Hello,

We run car-body welding lines in several plants and maintain the fixtures ourselves. For their clamps, locating pins and pushers we need a compact double-acting air cylinder with a rod out of each end. We would take 3,000 a year.

At 0.5 MPa it must push 210 N in either direction, over a stroke of 30 mm (+1/0). Line pressure varies from 0.15 to 1.0 MPa, and we proof-test at 1.6 MPa. The load, up to 15 kg, runs on its own guides at 50 to 500 mm/s. The end positions must not shift with line pressure.

Space is tight: 105 mm long without the rods, 55 mm high and 65 mm wide, with the end-position sensing fitted but hoses and cables left aside. Without the sensing it should weigh no more than 600 g.

Our fixture plates have holes on a 34 mm square, for M5 bolts right through the cylinder or M6 screws into either end, and a 26 mm clearance hole in the middle. Loads attach with M8 screws at both rod ends. The hose fittings are Rc1/8, must both be reached from one face, and get tightened to as much as 8 N·m.

The cylinders work among weld spatter and metal chips, at -10 to 60 °C. We need a signal at each end of the stroke, each for one 24 V DC controller input, with the sensing sealed to IP67. It must give no false signals when 50 or 60 Hz welding current flows close by.

When a cylinder leaks, our own fitters rebuild it at the bench. They need to change every seal with hand tools and without machining.

We assume you are set up like others in pneumatics: machining, grinding, presswork and moulding in reach, and suppliers for castings, profiles, springs, rubber, coatings and electronics.

Regards,
Fixture Maintenance

---

## What 210 N and a 34 mm bolt square leave

With a rod at both ends, the push is the same both ways. A 25 mm bore with a 10 mm rod gives π/4 × (25² − 10²) × 0.5 = 206 N before friction, which is too little. A 40 mm bore collides with the bolts: each hole lies 24.0 mm from the axis, so a 9 mm counterbore for an M5 head reaches in to 19.5 mm, inside the 20 mm bore radius.

That leaves 32 mm. With 16 mm rods the area is 603 mm²:

- 302 N at 0.5 MPa, or about 272 N after an estimated 30 N of seal friction
- 603 N at 1.0 MPa, the working load on rods and stops
- 965 N at 1.6 MPa, the proof load on each cover

The load has its own guide, so the rods need no anti-rotation and their bearings carry little side load.

## Main choices

| Question | Alternative | Why it loses | Chosen |
|---|---|---|---|
| Closing the body | Screwed end plates | Their screws compete with the mounting holes for the corners | Covers inside the bore, held by retaining rings |
| | Rolled-in covers | Fitters cannot rebuild them | |
| Stopping the piston | Air cushions | 10 mm sleeves at both ends make 91 mm into 111, over the 105 limit | Metal on metal |
| | Rubber bumpers | They compress more at higher pressure, so the end position shifts | |
| Rod | One piece | A constant 16 mm has no shoulder; rings would leave the piston axial play and need another seal | Two halves clamping the piston |
| Sensing | Flag and sensors on a rod | Exposed to spatter, and adds length | Magnet in the piston, switches outside |

The price of metal stops is low impact energy, taken up in the check.

## Body: one profile for bolts, switches and ports

The body is 45 mm square and 80 mm long. It is aluminium, so the magnet can be sensed through it; in steel its roughly 74 cm³ would weigh 580 g alone. The year's need is about 240 m of profile, enough to justify an extrusion die that forms six switch grooves and the port rib.

Both Rc1/8 ports sit on the 15 mm rib, 8.5 mm from the ends. A taper fitting wedges the rib apart. At 8 N·m with slippery tape (friction 0.10) the thread pressure is about 49 MPa, so the 2.6 mm wall sees 49 × 9.73 / (2 × 2.635) = 90 MPa. 6063-T6 yields at about 214.

A 2 mm drilling is offset 2.5 mm inboard from each port, so that it opens past the cover's O-ring.

## Covers: bearing, wiper and stop

Spatter burns a rubber lip, so a phosphor bronze coil scraper comes first, then an oil-holding ring, the bearing and a U-cup seal. The rod runs directly in the anodised cover with about 0.065 mm play. A worn bearing therefore means a new cover.

At proof pressure the ring groove's shoulder carries 965 N on 93 mm², or 10 MPa. The 22.5 mm boss passes through the closed retaining ring and the plate's 26 mm hole.

A 24 mm stop stands 1 mm proud of each cover's inner face. As a whole ring it could keep the air outside 24 mm when the piston leaves the rear stop: 352 mm² × 0.5 = 176 N before friction. Two crossing slots, 12 mm wide and 1 mm deep, therefore cut it into four pads. The piston meets 45 mm² of them and the smaller spacer 27 mm², which at proof pressure carries 965 / 27 = 36 MPa.

## Split rod and piston stack

Rod B has an M10 x 1 stud that passes through piston and spacer into rod A. Tightening to 15 N·m gives about 15 / (0.2 × 0.010) = 7.5 kN of clamp, against 603 N of working load. The stud sees 7,500 / 64.5 = 116 MPa. A 10.47 mm shank enters rod A by 6 mm and centres the halves. With 12 mm rods, only 0.75 mm of wall would remain round that 10.5 mm socket.

The magnet sits on spigots 5.2 mm long in all. It is 5 mm long, so the clamp force bypasses it.

## Reading the ends beside a weld gun

Each switch holds two magnetic sensors 3.6 mm apart. Its output changes only after they have been steady for about 42 ms, longer than two 50 Hz periods. The switch slides along its groove and is locked by a set screw.

The 6 mm cable is 1 m long. Its sheath ends 6.5 mm deep in potting resin, where a crimp ring takes the pull. Hoses go to the two rib ports, from the machine's 5/2 valve.

## Pieces

| Piece | Material | Process, and what it asks |
|---|---|---|
| Body | Aluminium 6063-T6 | Extruded, sawn, machined, honed, hard anodised; constant section |
| Cover (2) | Aluminium 6061-T6 | Turned, stop slotted by milling, anodised; grooves, spigot and boss in one chucking |
| Rod A, rod B | Steel C45 | Turned, ground, hard chromed; allowance for the coat |
| Piston, spacer | Aluminium 6061-T6 | Turned; all round shapes |
| Switch housing (2) | PBT-GF30 | Moulded round a brass insert; draft |
| Lamp window (2) | PC | Moulded, parted at its sill |
| Cable bush (2) | TPU | Moulded; soft enough to stretch over the cable |
| Switch board (2) | FR4 | Etched and assembled, then potted |

Bought: magnet, seals, lubricant rings, scrapers, DIN 472 retaining rings, inserts, set screws, cables, crimp rings, resin and label.

## Assembly and rebuild

1. Fit seals and scrapers to the covers.
2. Stack piston, seal, magnet and spacer on rod B; screw on rod A with thread-locking compound.
3. Slide the rod into the body, then each cover over its rod, using a sleeve to protect the seals from the spanner flats.
4. Lock each cover with its retaining ring before fitting the next.
5. Slide in the finished switches, tab first, and lock them. Stick on the label.

For a rebuild, circlip pliers release the covers. The piston seal stretches over the piston, so the rod joint stays closed.

## Check against the email

| Target | Verdict |
|---|---|
| 30 mm, +1/0 | Nominally 30.4 mm; not shown until the tolerances of ring grooves, rings, covers, piston and spacer are added up and kept within −0.4/+0.6 mm |
| 210 N at 0.5 MPa | Met by estimate in motion: about 272 N. Not shown from rest: at the rear stop, the pads keep the air off 45 mm² at most: (603 − 45) × 0.5 = 279 N, or 219 N after allowing seals that have stood still twice the 30 N; the front stop's pads cover less. That allowance is a guess: breakaway friction above 69 N would call for smaller pads or easier seals. Force and the slotted stops' impact rating are to be tested |
| 0.15 to 1.0 MPa, proof 1.6 | To be tested; at 0.15 MPa 90 N is available in motion and about 84 N leaving the rear stop, before friction |
| 15 kg at 50 to 500 mm/s | Missed without outside stops. Each cover is rated for 0.025 J, which allows 15 kg about 55 mm/s and the bare rod about 490. The load's guide needs a shock absorber at each end for ½ × 15 × 0.5² = 1.9 J plus the cylinder's push, bringing the load to the stop at 55 mm/s or less; they take room on the fixture |
| Fixed end positions | Met: metal stops; each cover has 0.2 mm of axial play, which the air and the piston take up outward |
| 105 long, 55 high, 65 wide | Met: 91, 49.5 and 57 mm |
| 600 g | Met by estimate: the drawn pieces add up to about 460 g; to be weighed |
| Plate, M8 and Rc1/8 interfaces | Met, both ports on one face; an M5 bolt has only 0.15 mm of play inside the M6 threads, to be gauged |
| Fittings at 8 N·m | To be tested: 90 MPa mean in the rib wall and an estimated 165 MPa at the thread's mouth, against a yield of about 214 |
| Spatter, chips, -10 to 60 °C | To be tested |
| 24 V signals, IP67, AC weld field | To be tested |
| Rebuild with hand tools | To be tested: the closed retaining ring clears the cover's boss by only 0.1 mm on diameter. Every seal ring can be changed without opening the rod joint; a switch is replaced whole |
| 3,000 a year | Processes suit the volume; not costed |

A trade-off I accept:

- The counterbores come within 0.6 mm of the open grooves beside the rib.

Two points on the sensing stay open:

- Steel through bolts may take about 15% of the magnet's field, leaving little margin at 60 °C. It has to be measured hot with the bolts in; if it falls short, the magnet must be stronger.
- The field of a direct welding current is not blanked. The buyer has still to be asked whether any line uses one; if so, the switch needs another way to reject it.

One thing I don't accept: with the air dumped, only seal friction holds the load, about 30 N against 15 × 9.81 = 147 N if it hangs; at 0.15 MPa another 90 N of push is still too little. Its guide then needs a spring-applied, air-released clamp that can stop and hold it, and that stays shut below 0.25 MPa, since the cylinder carries the load only from 147 / 603 = 0.24 MPa.

The shock absorbers and clamp are not in the model that follows, because they sit on the load's guide. The absorbers' stroke and place, and the clamp's holding force and place, have still to be worked out from that guide. Until then both needs are missed: the absorbers hold up the release for loads faster than the covers allow, and the clamp for loads that can drop.

design.py (build123d, millimetres) builds the pieces and their assembly, and ends with product, the parts list, where each made piece names the folder of its shop programs. Its other words: bodies: what moves as one, the first standing still; joins: how the copies of a body hold; joints: a tree, each at 0 in the pose drawn; flexible: thin and springy; stops: copies that meet at the end of a range; cables: drawn only; order: each copy with the way it comes from, and how far; show: about six seconds of the product at work; yearly: how many are made in a year; spec: the ratings, loads, sizes and flows of such a product; drives: what moves each axis; tools: tool points with their payload.

FILE: design.py

import math

from build123d import *


# Bore and stroke
BORE = 32
STROKE = 30
OVERTRAVEL = 0.4  # the stroke is held to +1.0/0
TRAVEL = STROKE + OVERTRAVEL
RATED_MPA, MOST_MPA, PROOF_MPA = 0.5, 1.0, 1.6

# Coats, in microns; half of an anodised film grows outward
HARD_ANODISE, ANODISE, CHROME = 25, 15, 15

# Body: an extrusion
BODY_LEN = 80
BORE_HONED = BORE + 0.04  # 32 H8 once it is anodised
SQUARE = 45
HALF = SQUARE / 2
ACROSS_CORNERS = 60
CORNER_BLEND = 3.5
RIB_TOP, RIB_R = 27, 1.5  # the port rib; its top is measured from the axis
RIB_W = 15  # the flanks stand out beyond the flat port land, so that the wall bears the wedging of a taper fitting
LEDGE_OUT, LEDGE_TOP, LEDGE_FOOT = 0.9, 24.6, 23.2  # the sloping ledge on each flank of the rib
SLOT_MOUTH, SLOT_W, SLOT_DEPTH, SLOT_LIP = 4.6, 6.4, 4.2, 1.2  # switch groove
SLOT_FLOOR_R, SLOT_LIP_R = 1.2, 0.3
SLOT_OFFSET = 8  # grooves from the middle of a face
LOBE_FROM, LOBE_R = 12.4, 2.6  # the upper lobes begin so far from the middle, and round off into the grooves beside the rib
BOLT_PITCH, BOLT_HOLE = 34, 5.5  # passes an M5 bolt
CBORE_D, CBORE_DEPTH, CBORE_CHAMFER = 9, 5.5, 0.25
MOUNT_THREAD, MOUNT_PITCH, MOUNT_FULL_THREAD = 6, 1, 11  # M6 below each counterbore
MOUNT_DEPTH = MOUNT_FULL_THREAD + 1.5  # with the run-out that the tap's lead leaves
MOUNT_DRILL, MOUNT_DRILL_DEPTH = 5.6, 14  # formed in this hole, the thread's crests leave 5.15 for the M5 bolt
SEAT_D, SEAT_DEPTH, SEAT_CHAMFER = 34, 6, 0.3
LEAD_ANGLE, BORE_LEAD = 30, 0.4  # lead-in for the seals
RING_GROOVE_D, RING_GROOVE_W, RING_EDGE = 35.7, 1.6, 2  # groove for a DIN 472 ring 34 x 1.5
PORT_D, PORT_PITCH, PORT_FULL_THREAD = 9.73, 0.907, 6.2  # Rc1/8 (ISO 7-1, JIS B 0203), drawn without its 1:16 taper
PORT_THREAD_DEPTH = PORT_FULL_THREAD + 1.4  # with the run-out that the tap's lead leaves
PORT_DRILL, PORT_DEPTH = 8.4, 9  # the tapping drill for Rc1/8, with 1.5 pitches of room under the tap
PORT_MOUTH, PORT_FROM_END = 10, 8.5
AIR_D, AIR_OFFSET = 2, 2.5  # drilling from the port's floor into the chamber

# Retaining ring, DIN 472
RING_T, RING_B, RING_LUG, RING_HOLE, RING_GAP = 1.5, 3.3, 5.4, 2.5, 6.7
RING_TURN = 60  # where its gap lies

# Piston stack
PISTON_D, PISTON_DISC, PISTON_PAD_D, PISTON_PAD = 31.7, 6.5, 28, 0.5
PISTON_GROOVE_D, PISTON_GROOVE_W = 24, 3.3
PISTON_SEAL_W, PISTON_SEAL_WAIST, PISTON_SEAL_SQUEEZE = 2.6, 1.9, 0.5
MAGNET_OD, MAGNET_ID, MAGNET_W = 31, 19, 5
SPIGOT_D, PISTON_SPIGOT, SPACER_SPIGOT = 18.8, 2, 3.2  # the stack clamps on the spigots, not on the magnet
SPACER_D, SPACER_DISC = 23, 4.8
PISTON_LEN = PISTON_PAD + PISTON_DISC + PISTON_SPIGOT
SPACER_LEN = SPACER_DISC + SPACER_SPIGOT
STACK = PISTON_LEN + SPACER_LEN
EDGE = 0.3  # chamfer of turned edges

# Rods
ROD_D, ROD_PLAY = 16, 0.08  # 16 e8 once it is chromed
ROD_GROUND = ROD_D - ROD_PLAY
ROD_OUT = 13  # stand-out of the rod that is in
STOP_DEPTH = (BODY_LEN - STACK - TRAVEL) / 2  # a cover's inner face below the body's end
ROD_LEN = ROD_OUT + STOP_DEPTH + TRAVEL
ROD_LEAD = 0.6
FLATS, FLAT_LEN = 14, 5.5  # for a 14 mm spanner
FRONT_FLAT_TURN = -12
REAR_FLAT_TURN = 33  # the two pairs of flats need not line up
END_THREAD, END_PITCH, END_FULL_THREAD, END_DRILL, END_DRILL_DEPTH, END_MOUTH = 8, 1.25, 13, 6.8, 17, 8.6  # M8 for the load
END_DEPTH = END_FULL_THREAD + 2  # with the run-out that the tap's lead leaves
STUD_D, STUD_PITCH, STUD_THREAD, STUD_RUN_OUT, STUD_CHAMFER = 10, 1, 12, 1.5, 0.7  # M10 x 1, engaged over 1 d
PILOT_D, PILOT_LEN, STUD_PLAY = 10.5, 6, 0.03  # the stud's shank centres the stack and rod A; the tap passes clear through the pilot
SHANK_D, SHANK_LEN = PILOT_D - STUD_PLAY, STACK + PILOT_LEN
STUD_LEN = SHANK_LEN + STUD_RUN_OUT + STUD_THREAD
SOCKET_PILOT, SOCKET_DEPTH, SOCKET_DRILL, SOCKET_DRILL_DEPTH = PILOT_LEN + 2, 22, 9, 25
DRILL_POINT = 140

# Cover; places are measured from the face of its boss
BOSS_D, BOSS_OUT, BOSS_CHAMFER, MOUTH_D = 22.5, 5.5, 0.5, 19  # the retaining ring, closed by its pliers, leaves 22.6 clear
COVER_LEN = BOSS_OUT + STOP_DEPTH
BEARING_D = ROD_D + 0.03  # 16 H8 once it is anodised: the chromed rod has 0.03 to 0.09 of play
WIPE_LAND_D = 16.5  # the land between scraper and lubricant ring stands clear of the rod
LIP_D, LIP_W = 33.6, 2.3  # floats 0.2 all round and between step and retaining ring: the spigot alone centres the cover
LIP_AT = BOSS_OUT + RING_EDGE + RING_T
COVER_D = BORE - 0.07
ORING_BORE, ORING_CORD = 30, 1
ORING_GROOVE_D, ORING_GROOVE_W, ORING_AT = 30.4, 1.4, 13.4
RELIEF_D, RELIEF_AT = 29, 15.9  # the air runs round this relief to the piston
STOP_D, STOP_H, STOP_SLOT = 24, 1, 12  # two crossing slots leave four pads, so that air presses on a piston at rest
WIPE_GROOVE_D = 20.6
SCRAPER_AT, SCRAPER_GROOVE_W = 1.8, 1.6
SCRAPER_OD, SCRAPER_WIRE, SCRAPER_PITCH, SCRAPER_TURNS = 20.2, 0.35, 0.37, 3
LUBE_AT, LUBE_GROOVE_W, LUBE_W, LUBE_R, LUBE_SQUEEZE = 4.4, 3.1, 2.4, 0.8, 0.3
SEAL_AT, SEAL_GROOVE_D, SEAL_GROOVE_W, SEAL_W, SEAL_LIP = 15.7, 20.4, 3.4, 2.9, 0.25

# Switch: x runs from the clamp tab to the cable, z stands out from the body's side
SW_LEN, SW_W, SW_H, SW_GAP, SW_R = 25, 8.2, 12, 0.3, 0.6
TAB_LEN, TAB_H = 7, 6
FOOT_W, NECK_W, FOOT_DEPTH, FOOT_CHAMFER, FOOT_LEAD = 6, 4.3, 3.9, 0.7, 0.5  # T-foot for the switch groove; it goes in tab first
SW_WALL, FOOT_WALL, POCKET_W = 0.9, 0.85, 2.7  # the board stands in a pocket down in the foot
DRAFT, ROOM_R = 0.6, 0.4
WINDOW_LEN, WINDOW_H, WINDOW_ROOM, END_WALL = 7, 3.3, 4.1, 1.3
SKIRT_W, SKIRT_H, SKIRT_PLAY = 5.7, 1, 0.3
SCREW_D, SCREW_PITCH, SCREW_LEN, SCREW_KEY, SCREW_HOLE = 2.5, 0.45, 10, 1.3, 2.7  # at 0.15 N m it lifts the foot against the groove's lips with 270 N
SCREW_WELL_D, SCREW_WELL_FLOOR = 4.8, 5.6
INSERT_D, INSERT_LEN = 3.5, 4
INSERT_FLANGE_D, INSERT_FLANGE = 4.8, 0.8  # moulded in: the screw's thrust draws this flange against 3.2 of plastic
CABLE_D, CABLE_H, CORE_D, CORE_PITCH = 6, 7.6, 1.5, 2
SHEATH_AT = 18.5  # the sheath ends 6.5 deep in the resin
CRIMP_AT, CRIMP_LEN, CRIMP_ID, CRIMP_T, EAR_W, EAR_H = 19.3, 2.5, 5.4, 0.35, 2.6, 1.8  # bites into the sheath; its ear takes the cable's pull
BUSH_D, BUSH_LEN = 8, 5
BUSH_GRIP = 0.4  # the bush is stretched over the sheath and bonded to it
TONGUE_LEN, TONGUE_FOOT, TONGUE_TOP, TONGUE_PLAY, HOOK_LEN = 2.7, 3.3, 5.6, 0.1, 1.5  # the bush's tongue hooks behind the resin
BOARD_LEN, BOARD_H, BOARD_T, BOARD_R = 16.5, 13, 0.8, 0.5
BOARD_BACK, BOARD_FOOT = 1, -2.65  # its back face and its lower edge
CORE_HOLES = [(16.1, CABLE_H + CORE_PITCH / 2), (12.4, CABLE_H - CORE_PITCH / 2)]  # the brown and the blue core are soldered through the board
CORE_Y = BOARD_BACK - BOARD_T - CORE_D / 2
SENSE_AT, SENSE_PITCH = 5.5, 3.6  # the middle between the two sensors, along the switch, and their distance
MAGNET_REAR = BODY_LEN - STOP_DEPTH - PISTON_PAD - PISTON_DISC - MAGNET_W / 2
SET_AT = 5  # each switch is set so that the magnet stops here along it, inside the green band
REAR_SWITCH_X = MAGNET_REAR + SET_AT
FRONT_SWITCH_X = MAGNET_REAR - TRAVEL - SET_AT

# Parts on the switch board: the room of each package over its pads, and each part's package, place and turn
PACKAGES = {"SOT-23": (3.5, 3.1, 1.22), "SOT-353": (2.8, 2.2, 1.1), "MSOP-8": (5.8, 3.2, 1.2), "SOD-323": (2.9, 1.5, 1.22), "SOD-523": (2.1, 1.1, 0.8),
            "0603": (2.5, 1.1, 1.22), "0402": (1.7, 0.8, 0.7)}
FRONT_PARTS = {
    "U1": ("SOT-23", SENSE_AT - END_WALL - SENSE_PITCH / 2, 2.3, 90), "U2": ("SOT-23", SENSE_AT - END_WALL + SENSE_PITCH / 2, 2.3, 90),
    "U3": ("SOT-23", 14.3, 3.2, 270), "U4": ("SOT-353", 6.7, 5.9, 90), "U5": ("SOT-353", 3.8, 6.3, 90), "Q2": ("SOT-23", 6.8, 10.5, 180),
    "D2": ("SOD-323", 9.2, 2.2, 270), "D3": ("0603", 3.2, 11.5, 180), "D4": ("0603", 3.2, 9.7, 180), "D5": ("SOD-523", 1.2, 7.5, 90),
    "D7": ("SOD-523", 10.5, 11.6, 0), "D8": ("SOD-523", 13.9, 6.6, 270), "D9": ("SOD-523", 9, 6, 270), "R2": ("0402", 12.1, 6.4, 180),
    "R3": ("0402", 10.9, 5.3, 180), "R4": ("0402", 6.5, 8.2, 0), "C1": ("0402", 15.5, 6.6, 270), "C2": ("0603", 11.4, 2, 270),
    "C5": ("0402", 11.5, 4.1, 180)}
BACK_PARTS = {
    "U6": ("MSOP-8", 9.4, 5.8, 0), "Q1": ("SOT-23", 2.9, 8.1, 0), "D1": ("SOD-323", 14.4, 6.2, 180), "D6": ("SOD-523", 11.4, 11.8, 180),
    "R1": ("0603", 6.9, 9.4, 180), "R5": ("0603", 14.5, 8.3, 180), "C3": ("0402", 3.5, 5, 90), "C4": ("0402", 13.6, 4.5, 180),
    "C6": ("0402", 5.7, 7, 90), "C7": ("0402", 5.1, 5.3, 0)}

# Blank rating label on the upper lobe
LABEL_X, LABEL_LEN, LABEL_T, LABEL_FROM, LABEL_TO = 30.5, 21, 0.1, 15.5, 12

CORNERS = [(a * BOLT_PITCH / 2, b * BOLT_PITCH / 2) for a, b in ((1, 1), (-1, 1), (-1, -1), (1, -1))]
PORTS = [(PORT_FROM_END, PORT_FROM_END + AIR_OFFSET), (BODY_LEN - PORT_FROM_END, BODY_LEN - PORT_FROM_END - AIR_OFFSET)]
LOW = (Align.CENTER, Align.CENTER, Align.MIN)
HIGH = (Align.CENTER, Align.CENTER, Align.MAX)


def lead(radial):
    """Length of a seal's lead-in that is so deep."""
    return radial / math.tan(math.radians(LEAD_ANGLE))


def point_depth(d):
    return d / 2 / math.tan(math.radians(DRILL_POINT / 2))


def half_section(points):
    """A turned outline from (diameter, z) corners, to be revolved about z."""
    with BuildSketch(Plane.XZ) as section:
        with BuildLine():
            Polyline([(d / 2, z) for d, z in points], close=True)
        make_face()
    return section.sketch


def groove_section(outer, inner, start, width):
    return half_section([(inner, start), (outer, start), (outer, start + width), (inner, start + width)])


def lobed_square(grow=0):
    with BuildSketch() as square:
        Rectangle(SQUARE + 2 * grow, SQUARE + 2 * grow)
        Circle(ACROSS_CORNERS / 2 + grow, mode=Mode.INTERSECT)
        fillet([v for v in square.vertices() if min(abs(v.X), abs(v.Y)) > BOLT_PITCH / 2], CORNER_BLEND + grow)
    return square.sketch


def body_outline():
    """The extrusion's outside: a lobed square, the port rib, six switch grooves, and an open groove on each side of the rib."""
    side, ledge = RIB_W / 2, RIB_W / 2 + LEDGE_OUT
    floor, lip = HALF - SLOT_DEPTH, HALF - SLOT_LIP
    square = lobed_square()
    with BuildSketch() as outline:
        add(square)
        for turn in (90, 180, 270):
            with Locations(Rotation(0, 0, turn)), Locations((-SLOT_OFFSET, floor), (SLOT_OFFSET, floor)):
                Rectangle(SLOT_W, lip - floor, align=(Align.CENTER, Align.MIN), mode=Mode.SUBTRACT)
                Rectangle(SLOT_MOUTH, SLOT_DEPTH, align=(Align.CENTER, Align.MIN), mode=Mode.SUBTRACT)
        with Locations((0, floor)):
            Rectangle(2 * LOBE_FROM, SLOT_DEPTH, align=(Align.CENTER, Align.MIN), mode=Mode.SUBTRACT)
        flank = [(side, floor), (side, lip), (ledge, lip), (ledge, LEDGE_FOOT), (side, LEDGE_TOP), (side, RIB_TOP)]
        Polygon(*flank, *[(-x, y) for x, y in flank[::-1]], align=None)

        def at_height(height):
            return [v for v in outline.vertices() if abs(max(abs(v.X), abs(v.Y)) - height) < 0.001]

        fillet(at_height(RIB_TOP) + at_height(LEDGE_TOP) + at_height(LEDGE_FOOT), RIB_R)
        fillet(at_height(floor), SLOT_FLOOR_R)
        lips = [v for v in at_height(lip) + at_height(HALF) if min(abs(v.X), abs(v.Y)) < SLOT_OFFSET + SLOT_W / 2 + 0.1]
        fillet(lips, SLOT_LIP_R)
        fillet([v for v in at_height(HALF) if abs(abs(v.X) - LOBE_FROM) < 0.001], LOBE_R)
    return outline.sketch


def make_body():
    outline = body_outline()
    seat = half_section([(0, 0), (SEAT_D + 2 * SEAT_CHAMFER, 0), (SEAT_D, SEAT_CHAMFER), (SEAT_D, SEAT_DEPTH), (BORE_HONED + 2 * BORE_LEAD, SEAT_DEPTH),
                         (BORE_HONED, SEAT_DEPTH + lead(BORE_LEAD)), (0, SEAT_DEPTH + lead(BORE_LEAD))])
    ring_groove = groove_section(RING_GROOVE_D, BORE, RING_EDGE, RING_GROOVE_W)
    with BuildPart() as end_cuts:
        revolve(seat, Axis.Z)
        revolve(ring_groove, Axis.Z)
        with Locations(*CORNERS):
            Cylinder(CBORE_D / 2, CBORE_DEPTH, align=LOW)
            Cone(CBORE_D / 2 + CBORE_CHAMFER, CBORE_D / 2, CBORE_CHAMFER, align=LOW)
            Cylinder(MOUNT_THREAD / 2, CBORE_DEPTH + MOUNT_DEPTH, align=LOW)
            Cylinder(MOUNT_DRILL / 2, CBORE_DEPTH + MOUNT_DRILL_DEPTH, align=LOW)
        mirror(about=Plane.XY.offset(BODY_LEN / 2))
    with BuildPart() as body:
        with BuildSketch():
            add(outline)
            Circle(BORE_HONED / 2, mode=Mode.SUBTRACT)
            with Locations(*CORNERS):
                Circle(BOLT_HOLE / 2, mode=Mode.SUBTRACT)
        extrude(amount=BODY_LEN)
        add(end_cuts.part, mode=Mode.SUBTRACT)
        for port, air in PORTS:
            with Locations(Plane((0, RIB_TOP, port), z_dir=(0, 1, 0))):
                CounterSinkHole(PORT_D / 2, PORT_MOUTH / 2, PORT_THREAD_DEPTH, 90)
                Cylinder(PORT_DRILL / 2, PORT_DEPTH, align=HIGH, mode=Mode.SUBTRACT)
            with Locations(Plane((0, RIB_TOP, air), z_dir=(0, 1, 0))):
                Cylinder(AIR_D / 2, RIB_TOP, align=HIGH, mode=Mode.SUBTRACT)
    return body.part


def make_cover():
    lip_end, step = LIP_AT + LIP_W, COVER_LEN - STOP_H
    section = half_section([
        (MOUTH_D + 2 * EDGE, 0), (BOSS_D - 2 * BOSS_CHAMFER, 0), (BOSS_D, BOSS_CHAMFER), (BOSS_D, LIP_AT), (LIP_D, LIP_AT), (LIP_D, lip_end - EDGE / 2),
        (LIP_D - EDGE, lip_end), (COVER_D, lip_end), (COVER_D, RELIEF_AT - EDGE), (COVER_D - 2 * EDGE, RELIEF_AT), (RELIEF_D, RELIEF_AT),
        (RELIEF_D, step - EDGE), (RELIEF_D - 2 * EDGE, step), (BEARING_D + 2 * EDGE, step),
        (BEARING_D, step - lead(EDGE)), (BEARING_D, LUBE_AT), (WIPE_LAND_D, LUBE_AT), (WIPE_LAND_D, SCRAPER_AT), (MOUTH_D, SCRAPER_AT),
        (MOUTH_D, lead(EDGE))])
    grooves = [groove_section(WIPE_GROOVE_D, ROD_D, SCRAPER_AT, SCRAPER_GROOVE_W), groove_section(WIPE_GROOVE_D, ROD_D, LUBE_AT, LUBE_GROOVE_W),
               groove_section(SEAL_GROOVE_D, ROD_D, SEAL_AT, SEAL_GROOVE_W), groove_section(COVER_D, ORING_GROOVE_D, ORING_AT, ORING_GROOVE_W)]
    with BuildPart() as cover:
        revolve(section, Axis.Z)
        for groove in grooves:
            revolve(groove, Axis.Z, mode=Mode.SUBTRACT)
        with BuildSketch(Plane.XY.offset(step)):
            Circle(STOP_D / 2)
            Rectangle(RELIEF_D, STOP_SLOT, mode=Mode.SUBTRACT)
            Rectangle(STOP_SLOT, RELIEF_D, mode=Mode.SUBTRACT)
        extrude(amount=STOP_H)
    return cover.part


def rod_with_end(inner_end):
    """A rod from its outer end (z = 0), with the M8 hole and the flats; inner_end is its outline beyond the shoulder."""
    section = half_section([
        (0, END_DRILL_DEPTH + point_depth(END_DRILL)), (END_DRILL, END_DRILL_DEPTH), (END_DRILL, END_DEPTH), (END_THREAD, END_DEPTH),
        (END_THREAD, (END_MOUTH - END_THREAD) / 2), (END_MOUTH, 0), (ROD_GROUND - 2 * ROD_LEAD, 0), (ROD_GROUND, lead(ROD_LEAD)),
        (ROD_GROUND, ROD_LEN - EDGE), (ROD_GROUND - 2 * EDGE, ROD_LEN), *inner_end])
    with BuildPart() as rod:
        revolve(section, Axis.Z)
        with Locations(((FLATS + ROD_D) / 2, 0), (-(FLATS + ROD_D) / 2, 0)):
            Box(ROD_D, ROD_D, FLAT_LEN, align=LOW, mode=Mode.SUBTRACT)
    return rod.part


def make_rod_a():
    pilot, thread, bottom = ROD_LEN - SOCKET_PILOT, ROD_LEN - SOCKET_DEPTH, ROD_LEN - SOCKET_DRILL_DEPTH
    return rod_with_end([(PILOT_D + 2 * EDGE, ROD_LEN), (PILOT_D, ROD_LEN - EDGE), (PILOT_D, pilot), (STUD_D, pilot), (STUD_D, thread), (SOCKET_DRILL, thread),
                         (SOCKET_DRILL, bottom), (0, bottom - point_depth(SOCKET_DRILL))])


def make_rod_b():
    shank, tip, stud = ROD_LEN + SHANK_LEN, ROD_LEN + STUD_LEN, STUD_D - STUD_PLAY
    return rod_with_end([(SHANK_D, ROD_LEN), (SHANK_D, shank), (stud, shank + lead((SHANK_D - stud) / 2)), (stud, tip - STUD_CHAMFER),
                         (stud - 2 * STUD_CHAMFER, tip), (0, tip)])


def stud_hole(length):
    """The reamed hole of piston and spacer, from its far mouth back to z = 0, where it clears the root of the stud."""
    return [(PILOT_D + 2 * EDGE, length), (PILOT_D, length - EDGE), (PILOT_D, 2 * EDGE), (PILOT_D + 4 * EDGE, 0)]


def make_piston():
    back = PISTON_PAD + PISTON_DISC
    section = half_section([
        (PISTON_PAD_D, 0), (PISTON_PAD_D, PISTON_PAD), (PISTON_D - 2 * EDGE, PISTON_PAD), (PISTON_D, PISTON_PAD + EDGE), (PISTON_D, back - EDGE),
        (PISTON_D - 2 * EDGE, back), (SPIGOT_D, back), (SPIGOT_D, PISTON_LEN - EDGE), (SPIGOT_D - 2 * EDGE, PISTON_LEN), *stud_hole(PISTON_LEN)])
    groove = groove_section(PISTON_D, PISTON_GROOVE_D, PISTON_PAD + (PISTON_DISC - PISTON_GROOVE_W) / 2, PISTON_GROOVE_W)
    with BuildPart() as piston:
        revolve(section, Axis.Z)
        revolve(groove, Axis.Z, mode=Mode.SUBTRACT)
    return piston.part


def make_spacer():
    section = half_section([
        (SPACER_D - 2 * EDGE, 0), (SPACER_D, EDGE), (SPACER_D, SPACER_DISC - EDGE), (SPACER_D - 2 * EDGE, SPACER_DISC), (SPIGOT_D, SPACER_DISC),
        (SPIGOT_D, SPACER_LEN - EDGE), (SPIGOT_D - 2 * EDGE, SPACER_LEN), *stud_hole(SPACER_LEN)])
    with BuildPart() as spacer:
        revolve(section, Axis.Z)
    return spacer.part


def make_magnet():
    with BuildPart() as magnet:
        with BuildSketch():
            Circle(MAGNET_OD / 2)
            Circle(MAGNET_ID / 2, mode=Mode.SUBTRACT)
        extrude(amount=MAGNET_W)
        chamfer(magnet.edges().filter_by(GeomType.CIRCLE), EDGE)
    return magnet.part


def make_piston_seal():
    """Figure-eight section, drawn free: it presses on the bore and on the groove's floor."""
    height = (BORE - PISTON_GROOVE_D) / 2 + PISTON_SEAL_SQUEEZE
    with BuildPart() as seal:
        with BuildSketch(Plane.XZ), Locations(((BORE + PISTON_GROOVE_D) / 4, 0)):
            with GridLocations(height - PISTON_SEAL_W, 0, 2, 1):
                Circle(PISTON_SEAL_W / 2)
            Rectangle(height - PISTON_SEAL_W, PISTON_SEAL_WAIST)
        revolve(axis=Axis.Z)
    return seal.part


def make_rod_seal():
    """U-cup with its heel on z = 0 and its lips toward the pressure, drawn free."""
    r, w = ROD_D / 2, (SEAL_GROOVE_D - ROD_D) / 2
    flank = [(0.05 * w, 0), (0.05 * w, 0.4 * SEAL_W), (-SEAL_LIP, 0.85 * SEAL_W), (0.08 * w, SEAL_W), (0.28 * w, SEAL_W), (0.42 * w, 0.5 * SEAL_W)]
    section = half_section([(2 * (r + u), z) for u, z in flank] + [(2 * (r + w - u), z) for u, z in flank[::-1]])
    with BuildPart() as seal:
        revolve(section, Axis.Z)
    return seal.part


def make_lube_ring():
    """Drawn free: it presses on the rod and on the groove's floor."""
    with BuildPart() as ring:
        with BuildSketch(Plane.XZ), Locations(((WIPE_GROOVE_D + ROD_GROUND) / 4, 0)):
            RectangleRounded((WIPE_GROOVE_D - ROD_GROUND) / 2 + LUBE_SQUEEZE, LUBE_W, LUBE_R)
        revolve(axis=Axis.Z)
    return ring.part


def make_oring():
    with BuildPart() as ring:
        Torus((ORING_BORE + ORING_CORD) / 2, ORING_CORD / 2)
    return ring.part


def make_scraper():
    """Flat wire wound on edge, drawn as the rod spreads it; the coil grips the rod and floats in its groove."""
    wire = groove_section(SCRAPER_OD, ROD_GROUND, 0, SCRAPER_WIRE)
    with BuildPart() as coil:
        with BuildLine() as path:
            Helix(SCRAPER_PITCH, SCRAPER_PITCH * SCRAPER_TURNS, ROD_GROUND / 2)
        sweep(wire, path.line, is_frenet=True)
    return coil.part


def make_retaining_ring():
    outer = RING_GROOVE_D / 2
    reach, across = outer - RING_LUG + RING_HOLE, RING_GAP / 2 + RING_HOLE
    turn = math.asin(across / reach)
    with BuildPart() as ring:
        with BuildSketch() as flat:
            Circle(outer + RING_B)
            with Locations((0, -0.2 * RING_B)):
                Circle(outer - 0.8 * RING_B, mode=Mode.SUBTRACT)  # off centre: the ring thins toward its lugs
            with Locations(Rotation(0, 0, math.degrees(turn))), Locations((-RING_GAP / 4, -outer)):
                Rectangle(2 * RING_HOLE + RING_GAP / 2, 2 * RING_LUG)
            mirror(about=Plane.YZ)
            Circle(outer, mode=Mode.INTERSECT)
            Rectangle(RING_GAP, 2 * outer, align=(Align.CENTER, Align.MAX), mode=Mode.SUBTRACT)
            fillet(flat.vertices(), 0.2 * RING_B)
            with Locations(*[(side * across, -reach * math.cos(turn)) for side in (-1, 1)]):
                Circle(RING_HOLE / 2, mode=Mode.SUBTRACT)  # for the pliers
        extrude(amount=RING_T)
    return ring.part


def make_label():
    outside, inside = lobed_square(LABEL_T), lobed_square()
    with BuildPart() as label:
        with BuildSketch():
            add(outside)
            add(inside, mode=Mode.SUBTRACT)
            with Locations((-LABEL_FROM, LABEL_TO)):
                Rectangle(HALF, HALF, align=(Align.MAX, Align.MIN), mode=Mode.INTERSECT)
        extrude(amount=LABEL_LEN)
    return label.part


def both_sides(half):
    return [*half, *[(-y, z) for y, z in half[::-1]]]


def switch_room():
    """The hollow of the switch, open at the cable end."""
    floor = SW_GAP + SW_WALL
    with BuildPart() as room:
        with BuildSketch(Plane.YZ.offset(SW_LEN)) as mouth:
            Polygon(*both_sides([(POCKET_W / 2, FOOT_WALL - FOOT_DEPTH), (POCKET_W / 2, floor), (SW_W / 2 - SW_WALL, floor),
                                 (SW_W / 2 - SW_WALL, SW_H - SW_WALL)]), align=None)
            fillet(mouth.vertices(), ROOM_R)
        extrude(amount=END_WALL - SW_LEN, taper=DRAFT)
    return room.part


INSERT_IN_SWITCH = Pos(-TAB_LEN / 2, 0, SCREW_WELL_FLOOR)


def screw_way():
    """The stepped hole in the tab: a shallow well, the room of the insert, and clearance through the foot."""
    insert = make_insert()
    with BuildPart() as way, Locations(INSERT_IN_SWITCH):
        Cylinder(SCREW_WELL_D / 2, TAB_H - SCREW_WELL_FLOOR, align=LOW)
        add(insert)
        Cylinder(SCREW_HOLE / 2, SCREW_WELL_FLOOR + FOOT_DEPTH, align=HIGH)
    return way.part


def make_switch_housing():
    room, way = switch_room(), screw_way()
    sill = SW_H - WINDOW_H
    with BuildPart() as housing:
        with BuildSketch(Plane.XZ):
            Polygon((-TAB_LEN, -FOOT_DEPTH), (SW_LEN, -FOOT_DEPTH), (SW_LEN, SW_H), (WINDOW_LEN, SW_H), (WINDOW_LEN, sill), (0, sill), (0, TAB_H),
                    (-TAB_LEN, TAB_H), align=None)
        extrude(amount=SW_W / 2, both=True, taper=DRAFT)
        long_edges = housing.edges().filter_by(Axis.X).filter_by(lambda e: abs(e.center().Y) > NECK_W / 2)
        fillet([e for e in long_edges if min(abs(e.center().Z - SW_H), abs(e.center().Z - TAB_H)) < EDGE], SW_R)
        with BuildSketch(Plane.YZ):
            Polygon(*both_sides([(FOOT_W / 2 - 2 * FOOT_CHAMFER, -FOOT_DEPTH - FOOT_CHAMFER), (FOOT_W / 2, FOOT_CHAMFER - FOOT_DEPTH), (FOOT_W / 2, -SLOT_LIP),
                                 (NECK_W / 2, -SLOT_LIP), (NECK_W / 2, SW_GAP), (SW_W, SW_GAP), (SW_W, 2 * SW_H)]), align=None)
        extrude(amount=2 * SW_LEN, both=True, mode=Mode.INTERSECT)
        nose = housing.edges().filter_by(lambda e: e.center().X < EDGE - TAB_LEN and e.center().Z < SW_GAP - EDGE and abs(e.center().Y) > EDGE)
        chamfer(nose, FOOT_LEAD)  # lead-in for the groove, on foot, shoulders and neck
        add([room, way], mode=Mode.SUBTRACT)
    return housing.part


def window_room():
    with BuildPart() as room, Locations((END_WALL, 0, SW_H - END_WALL)):
        Box(WINDOW_LEN - END_WALL, WINDOW_ROOM, WINDOW_H + SKIRT_H - END_WALL, align=(Align.MIN, Align.CENTER, Align.MAX))
        fillet(room.edges().filter_by(Axis.X).group_by(Axis.Z)[-1], EDGE)
    return room.part


def make_lamp_window():
    room, sill = window_room(), SW_H - WINDOW_H
    with BuildPart() as window:
        with BuildSketch(Plane.XY.offset(sill)):
            Rectangle(WINDOW_LEN, SW_W, align=(Align.MIN, Align.CENTER))
        extrude(amount=WINDOW_H, taper=DRAFT)
        fillet(window.faces().sort_by(Axis.Z)[-1].edges().sort_by(Axis.X)[:-1], SW_R)
        with Locations((END_WALL + SKIRT_PLAY, 0, sill)):
            Box(WINDOW_LEN - END_WALL - SKIRT_PLAY, SKIRT_W, SKIRT_H, align=(Align.MIN, Align.CENTER, Align.MAX))
        chamfer(window.edges().filter_by(Axis.X).group_by(Axis.Z)[0], EDGE)
        add(room, mode=Mode.SUBTRACT)
    return window.part


def tongue(play):
    """The part of the bush that lies in the housing, under the cable: a stem, and a hook that reaches down to the floor."""
    start, floor = SW_LEN - TONGUE_LEN, SW_GAP + SW_WALL + play / 2
    with BuildPart() as part:
        with BuildSketch(Plane.XZ):
            Polygon((start, floor), (start + HOOK_LEN, floor), (start + HOOK_LEN, TONGUE_FOOT), (SW_LEN, TONGUE_FOOT), (SW_LEN, TONGUE_TOP), (start, TONGUE_TOP),
                    align=None)
        extrude(amount=SW_W / 2 - SW_WALL - play / 2, both=True)
    return part.part


def bush_bore():
    length, radius = TONGUE_LEN + BUSH_LEN, (CABLE_D - BUSH_GRIP) / 2
    with BuildPart() as bore, Locations(Plane((SW_LEN - TONGUE_LEN, 0, CABLE_H), x_dir=(0, 0, 1), z_dir=(1, 0, 0))):
        Cone(radius, radius + length * math.tan(math.radians(DRAFT)), length, align=LOW)
    return bore.part


def make_cable_bush():
    plug, bore = tongue(TONGUE_PLAY), bush_bore()
    with BuildPart() as bush:
        add(plug)
        fillet(bush.edges().filter_by(Axis.X).group_by(Axis.Z)[0], ROOM_R)
        chamfer(bush.faces().sort_by(Axis.X)[0].edges(), EDGE)
        with BuildSketch(Plane.YZ.offset(SW_LEN)), Locations((0, CABLE_H)):
            Circle(BUSH_D / 2)
        extrude(amount=BUSH_LEN, taper=DRAFT)
        add(bore, mode=Mode.SUBTRACT)
        chamfer(bush.faces().sort_by(Axis.X)[-1].inner_wires()[0].edges(), EDGE)
    return bush.part


def crimp_outline(inset=0):
    """The ring as it is closed on the sheath, with its ear toward the foot."""
    radius = CRIMP_ID / 2 + CRIMP_T - inset
    with BuildSketch(Plane.YZ.offset(CRIMP_AT)) as outline, Locations((0, CABLE_H)):
        Circle(radius)
        RectangleRounded(EAR_W - 2 * inset, radius + EAR_H, 2 * CRIMP_T - inset, align=(Align.CENTER, Align.MAX))
    return outline.sketch


def make_crimp_ring():
    outside, inside = crimp_outline(), crimp_outline(CRIMP_T)
    with BuildPart() as ring:
        extrude(outside, CRIMP_LEN)
        extrude(inside, CRIMP_LEN, mode=Mode.SUBTRACT)
    return ring.part


def make_switch_board():
    with BuildPart() as board:
        with BuildSketch():
            RectangleRounded(BOARD_LEN, BOARD_H, BOARD_R, align=Align.MIN)
        extrude(amount=BOARD_T)
    return board.part


BOARD_IN_SWITCH = Location(Plane((END_WALL, BOARD_BACK, BOARD_FOOT), x_dir=(1, 0, 0), z_dir=(0, -1, 0)))


def make_potting():
    """The resin that fills the switch and embeds the sheath's end, its crimp ring and the bush's hook.
    It is poured into the foot with the cable end up; the air leaves at the two corners beside the bush."""
    room, lamp_room, board, plug, crimp = switch_room(), window_room(), make_switch_board(), tongue(0), crimp_outline()
    with BuildPart() as resin:
        add(room)
        with Locations((WINDOW_LEN, 0, SW_H - WINDOW_H - SKIRT_H)):
            Box(WINDOW_LEN, SW_W, SW_H, align=(Align.MAX, Align.CENTER, Align.MIN), mode=Mode.SUBTRACT)
        add(lamp_room)
        add([plug, board.moved(BOARD_IN_SWITCH)], mode=Mode.SUBTRACT)
        extrude(crimp, CRIMP_LEN, mode=Mode.SUBTRACT)
        with BuildSketch(Plane.YZ.offset(SHEATH_AT)), Locations((0, CABLE_H)):
            Circle(CABLE_D / 2)
        extrude(amount=SW_LEN, mode=Mode.SUBTRACT)
        for parts, face, align in ((FRONT_PARTS, BOARD_T, LOW), (BACK_PARTS, 0, HIGH)):
            for package, x, y, turn in parts.values():
                with Locations(BOARD_IN_SWITCH * Location((x, y, face), turn)):
                    Box(*PACKAGES[package], align=align, mode=Mode.SUBTRACT)
        for x, z in CORE_HOLES:
            with Locations((x - CORE_D / 2, CORE_Y, z)):
                Box(SHEATH_AT - x + CORE_D, CORE_D, CORE_D, align=(Align.MIN, Align.CENTER, Align.CENTER), mode=Mode.SUBTRACT)
    return resin.part


def make_clamp_screw():
    """ISO 4026 set screw with a hexagon socket."""
    with BuildPart() as screw:
        Cylinder(SCREW_D / 2, SCREW_LEN, align=HIGH)
        chamfer(screw.edges().sort_by(Axis.Z)[0], EDGE)
        with BuildSketch():
            RegularPolygon(SCREW_KEY / 2, 6, major_radius=False)
        extrude(amount=-SCREW_D, mode=Mode.SUBTRACT)
    return screw.part


def make_insert():
    with BuildPart() as insert:
        Cylinder(INSERT_D / 2, INSERT_LEN, align=HIGH)
        with Locations((0, 0, -INSERT_LEN)):
            Cylinder(INSERT_FLANGE_D / 2, INSERT_FLANGE, align=LOW)
        Hole(SCREW_D / 2)
    return insert.part


def facing_rear(x, turn=0):
    """A place on the cylinder's axis, with the piece's z toward the rear."""
    return Location(Plane((x, 0, HALF), x_dir=(0, 1, 0), z_dir=(1, 0, 0))) * Rotation(0, 0, turn)


def facing_front(x, turn=0):
    return Location(Plane((x, 0, HALF), x_dir=(0, -1, 0), z_dir=(-1, 0, 0))) * Rotation(0, 0, -turn)

COVERS = [facing_rear(-BOSS_OUT), facing_front(BODY_LEN + BOSS_OUT)]
PISTON_X = BODY_LEN - STOP_DEPTH
SWITCHES = [Location(Plane((FRONT_SWITCH_X, -HALF, HALF - SLOT_OFFSET), x_dir=(1, 0, 0), z_dir=(0, -1, 0))),
            Location(Plane((REAR_SWITCH_X, -HALF, HALF + SLOT_OFFSET), x_dir=(-1, 0, 0), z_dir=(0, -1, 0)))]

if __name__ == "__main__":
    cover, scraper, lube_ring, rod_seal, oring, ring = make_cover(), make_scraper(), make_lube_ring(), make_rod_seal(), make_oring(), make_retaining_ring()
    housing, window, bush, board, potting = make_switch_housing(), make_lamp_window(), make_cable_bush(), make_switch_board(), make_potting()
    screw, insert, crimp_ring = make_clamp_screw(), make_insert(), make_crimp_ring()
    assembly = Compound(children=[
        facing_rear(0) * make_body(),  # Body-1
        *[place * cover for place in COVERS],  # Cover
        *[place * Pos(0, 0, SCRAPER_AT) * scraper for place in COVERS],  # Coil scraper
        *[place * Pos(0, 0, LUBE_AT + LUBE_GROOVE_W / 2) * lube_ring for place in COVERS],  # Lubricant ring
        *[place * Pos(0, 0, SEAL_AT) * rod_seal for place in COVERS],  # Rod seal
        *[place * Pos(0, 0, ORING_AT + ORING_GROOVE_W / 2) * oring for place in COVERS],  # Cover O-ring
        *[place * Pos(0, 0, LIP_AT - RING_T) * Rotation(0, 0, RING_TURN) * ring for place in COVERS],  # Retaining ring
        facing_rear(-ROD_OUT, FRONT_FLAT_TURN) * make_rod_a(),  # Rod A-1
        facing_front(PISTON_X + ROD_LEN, REAR_FLAT_TURN) * make_rod_b(),  # Rod B-1
        facing_front(PISTON_X) * make_piston(),  # Piston-1
        facing_front(PISTON_X - PISTON_PAD - PISTON_DISC / 2) * make_piston_seal(),  # Piston seal-1
        facing_front(MAGNET_REAR + MAGNET_W / 2) * make_magnet(),  # Ring magnet-1
        facing_rear(PISTON_X - STACK) * make_spacer(),  # Spacer-1
        *[place * housing for place in SWITCHES],  # Switch housing
        *[place * window for place in SWITCHES],  # Lamp window
        *[place * bush for place in SWITCHES],  # Cable bush
        *[place * BOARD_IN_SWITCH * board for place in SWITCHES],  # Switch board
        *[place * crimp_ring for place in SWITCHES],  # Crimp ring
        *[place * potting for place in SWITCHES],  # Potting
        *[place * INSERT_IN_SWITCH * insert for place in SWITCHES],  # Insert
        *[place * Pos(-TAB_LEN / 2, 0, SCREW_LEN - SLOT_DEPTH) * screw for place in SWITCHES],  # Clamp screw
        facing_rear(LABEL_X) * make_label(),  # Label-1
    ])

AREA = math.pi / 4 * (BORE**2 - ROD_D**2)
FRONT, REAR, SIDE = [-1, 0, 0], [1, 0, 0], [0, -1, 0]


def in_switch(n, x, y=0, z=CABLE_H):
    return list((SWITCHES[n] * Pos(x, y, z)).position)


def cover_steps(n, outward):
    inward = [-v for v in outward]
    return {"group": f"cover {n}", "steps": [
        {"put": [f"Cover-{n}"]},
        {"put": [f"Rod seal-{n}"], "from": inward, "travel": 12},
        {"put": [f"Lubricant ring-{n}"], "from": outward, "travel": 12},
        {"put": [f"Coil scraper-{n}"], "from": outward, "travel": 8},  # wound into its closed groove end first, like a key ring
        {"put": [f"Cover O-ring-{n}"], "from": inward, "travel": 12}]}


def switch_steps(n, cable_end):
    return {"group": f"switch {n}", "steps": [
        {"put": [f"Insert-{n}"]},
        {"put": [f"Switch housing-{n}"], "from": SIDE, "travel": 15},  # moulded round the insert
        {"put": [f"Lamp window-{n}"], "from": SIDE, "travel": 8},
        {"put": [f"Switch board-{n}"], "from": cable_end, "travel": 30},  # with its cable soldered on; ring and bush follow on that cable
        {"put": [f"Crimp ring-{n}"], "from": cable_end, "travel": 10},
        {"put": [f"Cable bush-{n}"], "from": cable_end, "travel": 8},
        {"put": [f"Potting-{n}"], "in_place": "poured"}]}


def cores(n):
    return [{"d": CORE_D, "finish": colour, "through": [["body", in_switch(n, x, CORE_Y, z)] for x in (hole, SHEATH_AT)]}
            for (hole, z), colour in zip(CORE_HOLES, ("brown plastic", "blue plastic"))]


LOOP_AT, LOOP_R, LOOP_TILT = 29, 18, 4  # the upper cable turns back on a radius of three diameters
LOOP_PLANE = SWITCHES[1] * Pos(LOOP_AT, 0, CABLE_H) * Rotation(LOOP_TILT, 0, 0) * Pos(0, 0, LOOP_R)
LOOP = [LOOP_PLANE * Rotation(0, -a, 0) * Pos(0, 0, -LOOP_R) for a in (0, 40, 80, 120, 160)]
UPPER_RUN = [[42, -68, 31], [61, -65, 28], [82, -57, 25], [105, -47, 23], [130, -38, 22]]
LOWER_RUN = [[100, -32, 14], [136, -32, 14]]

product = {
    "name": "Compact double-rod air cylinder with scrapers, bore 32, stroke 30",
    "yearly": 3000,
    "pieces": {
        "Body": {"folder": "body", "material": "aluminium 6063-T6", "finish": "aluminium"},
        "Cover": {"folder": "cover", "material": "aluminium 6061-T6", "finish": "aluminium"},
        "Rod A": {"folder": "rod_a", "material": "steel C45", "finish": "chrome",
                  "threads": [{"male": False, "d": STUD_D, "pitch": STUD_PITCH, "from": [0, 0, ROD_LEN - SOCKET_PILOT], "to": [0, 0, ROD_LEN - SOCKET_DEPTH]}]},
        "Rod B": {"folder": "rod_b", "material": "steel C45", "finish": "chrome",
                  "threads": [{"male": True, "d": STUD_D, "pitch": STUD_PITCH, "from": [0, 0, ROD_LEN + STUD_LEN], "to": [0, 0, ROD_LEN + STUD_LEN - STUD_THREAD]}]},
        "Piston": {"folder": "piston", "material": "aluminium 6061-T6", "finish": "aluminium"},
        "Spacer": {"folder": "spacer", "material": "aluminium 6061-T6", "finish": "aluminium"},
        "Switch housing": {"folder": "switch_housing", "material": "PBT-GF30", "finish": "#c4c4c4 plastic"},
        "Lamp window": {"folder": "lamp_window", "material": "PC", "finish": "#3c3c3c smoked plastic"},
        "Cable bush": {"folder": "cable_bush", "material": "TPU", "finish": "#d0d0d0 plastic"},
        "Switch board": {"folder": "switch_board", "material": "FR4", "finish": "green"},
        "Ring magnet": {"bought": "plastic-bonded ferrite ring magnet 31 x 19 x 5, oriented, 240 mT, magnetised along", "material": "bonded ferrite", "finish": "dark grey", "grams": 8.4},
        "Piston seal": {"bought": "double-acting pneumatic piston seal 32 x 24 x 2.6, NBR", "material": "rubber NBR", "finish": "black rubber", "grams": 1.1},
        "Rod seal": {"bought": "pneumatic rod seal, U-cup 16 x 20.4 x 2.9, NBR", "material": "rubber NBR", "finish": "black rubber", "grams": 0.4},
        "Lubricant ring": {"bought": "lubricant-holding wiper ring 16 x 20.6 x 2.4, oiled rubber", "material": "rubber NBR", "finish": "black rubber", "grams": 0.4},
        "Cover O-ring": {"bought": "ORING 30x1", "material": "rubber NBR", "finish": "black rubber"},
        "Coil scraper": {"bought": "coil scraper 16 x 20.2 x 1.5, phosphor bronze flat wire", "material": "phosphor bronze", "finish": "#33291f", "grams": 1.1, "flexible": True},
        "Retaining ring": {"bought": "bore circlip DIN 472 34 x 1.5, groove 35.7 x 1.6", "material": "spring steel", "finish": "blackened spring steel", "grams": 3.1, "flexible": True},
        "Potting": {"bought": "clear polyurethane potting resin, poured", "material": "resin", "finish": "clear", "grams": 1.1},  # cast polyurethane
        "Crimp ring": {"bought": "one-ear crimp ring for a 6 mm cable, 2.5 wide, brass", "material": "brass C260", "finish": "brass", "grams": 0.2},
        "Insert": {"bought": "mould-in threaded insert M2.5 x 4, knurled, with a flange", "material": "brass C360", "finish": "nickel", "grams": 0.2,
                   "threads": [{"male": False, "d": SCREW_D, "pitch": SCREW_PITCH, "from": [0, 0, 0], "to": [0, 0, -INSERT_LEN]}]},
        "Clamp screw": {"bought": "ISO4026 M2.5x10", "finish": "zinc steel"},  # bought with a nylon locking patch
        "Label": {"bought": "self-adhesive polyester label 21 x 16", "material": "PET", "finish": "#e8e8e8 plastic", "grams": 0.05},
    },
    "bodies": {"body": ["Body-1"], "rod": ["Rod A-1", "Rod B-1", "Piston-1", "Piston seal-1", "Ring magnet-1", "Spacer-1"]},
    "joins": [["Rod A-1", "Rod B-1", "glue"], ["Piston-1", "Rod B-1", "glue"],  # anaerobic compound locks the stud and seals it in the piston
              ["Label-1", "Body-1", "glue"],
              *[[f"{a}-{n}", f"{b}-{n}", "glue"] for n in (1, 2) for a, b in (
                  ("Lamp window", "Switch housing"), ("Cable bush", "Switch housing"), ("Cable bush", "Potting"), ("Potting", "Switch housing"),
                  ("Switch board", "Potting"), ("Crimp ring", "Potting"))],  # the polyurethane bonds to all that it wets
              *[[f"Switch housing-{n}", f"Insert-{n}", "overmould"] for n in (1, 2)]],
    # The rod can also turn freely in its seals; in use the load's own guide keeps it from turning
    "joints": [{"name": "stroke", "type": "slide", "on": "body", "moves": "rod", "at": [BODY_LEN / 2, 0, HALF], "axis": FRONT, "range": [0, TRAVEL]}],
    "stops": [{"joint": "stroke", "at": 0, "between": ["Piston-1", "Cover-2"]}, {"joint": "stroke", "at": TRAVEL, "between": ["Spacer-1", "Cover-1"]}],
    # Rated and peak are the piston's force at 0.5 and 1.0 MPa, both ways; the seals take about 30 N of it.
    "drives": [{"joint": "stroke", "by": ["Body-1", "Piston-1"], "rated": round(AREA * RATED_MPA), "peak": round(AREA * MOST_MPA), "speed": 500, "brake": False}],
    # each cover is rated for 0.025 J. The bare rod may arrive at 490 mm/s, 1 kg at 220 and the full payload at 55; faster loads need stops of their own.
    "tools": [{"on": "Rod A-1", "at": [-ROD_OUT, 0, HALF], "payload_kg": 15}],
    # Air: 0.15 to 1.0 MPa from the machine's 5/2 valve to the two ports. The machine's stop button dumps that air; the cylinder has no brake.
    # Rail: 24 V DC, 5 to 20 mA, from one controller input for each switch, through the two 0.5 mm2 cores of its cable (brown plus, blue minus).
    # Rail: 3.3 V, under 1 mA, from the regulator on each switch board to its two sensors, their gates and the timer. The controller's input limits the current.
    # The lower switch reports the front end of the stroke, the upper one the rear end. The controller is left out.
    # Each cable is 1 m long and ends in flying leads; only its first stretch is drawn
    "cables": [
        {"d": CABLE_D, "finish": "#d0d0d0 plastic", "through": [
            ["body", in_switch(0, SHEATH_AT), REAR], ["body", in_switch(0, SW_LEN + 2 * BUSH_LEN), REAR], *[["body", at] for at in LOWER_RUN]]},
        {"d": CABLE_D, "finish": "#d0d0d0 plastic", "through": [
            ["body", in_switch(1, SHEATH_AT), FRONT], *[["body", list(at.position), list(at.x_axis.direction)] for at in LOOP],
            *[["body", at] for at in UPPER_RUN]]},
        *cores(0), *cores(1)],
    "order": [
        cover_steps(1, FRONT), cover_steps(2, REAR), switch_steps(1, REAR), switch_steps(2, FRONT),
        {"group": "rod", "steps": [
            {"put": ["Rod B-1"]},
            {"put": ["Piston-1"], "from": FRONT, "travel": 45},
            {"put": ["Piston seal-1"], "from": FRONT, "travel": 45},
            {"put": ["Ring magnet-1"], "from": FRONT, "travel": 40},
            {"put": ["Spacer-1"], "from": FRONT, "travel": 35},
            {"put": ["Rod A-1"], "from": FRONT, "travel": 25}]},  # screwed on by the flats, to 15 N m; on V-blocks the joint runs true within 0.05
        {"put": ["Body-1"]},
        {"put": ["@rod"], "from": REAR, "travel": 100},
        {"put": ["@cover 1"], "from": FRONT, "travel": 35},  # over a sleeve that keeps the seals off the flats
        {"put": ["Retaining ring-1"], "from": FRONT, "travel": 22},
        {"put": ["@cover 2"], "from": REAR, "travel": 65},
        {"put": ["Retaining ring-2"], "from": REAR, "travel": 52},
        {"put": ["@switch 1"], "from": REAR, "travel": 75},  # each switch goes in tab first and draws its cable after it
        {"put": ["Clamp screw-1"], "from": SIDE, "travel": 15},
        {"put": ["@switch 2"], "from": FRONT, "travel": 75},
        {"put": ["Clamp screw-2"], "from": SIDE, "travel": 15},
        {"put": ["Label-1"], "from": [0, -1, 1], "travel": 10}],
    "show": [{"move": {"stroke": TRAVEL}, "seconds": 1}, {"light": True, "seconds": 0.7}, {"move": {"stroke": 0}, "seconds": 1}, {"light": True, "seconds": 0.7},
             {"move": {"stroke": TRAVEL}, "seconds": 0.6}, {"light": True, "seconds": 0.7}, {"move": {"stroke": 0}, "seconds": 0.6}, {"light": True, "seconds": 0.7}],
    # Volts and IP number are those of the two switches alone
    "spec": {"grams": 537, "volts": 24, "ip": 67,
             "work": [{"drive": "stroke", "by": "fluid", "out": "stroke", "travel": STROKE, "newtons": 210, "rated": round(AREA * RATED_MPA)}],
             "loads": [{"in": "Body-1", "bar": 10 * PROOF_MPA}, {"joint": "stroke", "newtons": round(AREA * MOST_MPA)}],
             "mates": [["Rod A-1", "M8"], ["Rod B-1", "M8"], ["Body-1", "holes 34"], ["Body-1", "Rc1/8"]],
             "flows": [{"of": "air", "bar": 10 * MOST_MPA, "in": [port, 0, HALF + RIB_TOP - 1], "out": [chamber, 0, HALF + (RELIEF_D + STOP_D) / 4], "bore": 1.7}
                       for (port, _), chamber in zip(PORTS, (STOP_DEPTH - STOP_H / 2, PISTON_X + STOP_H / 2))]},
}
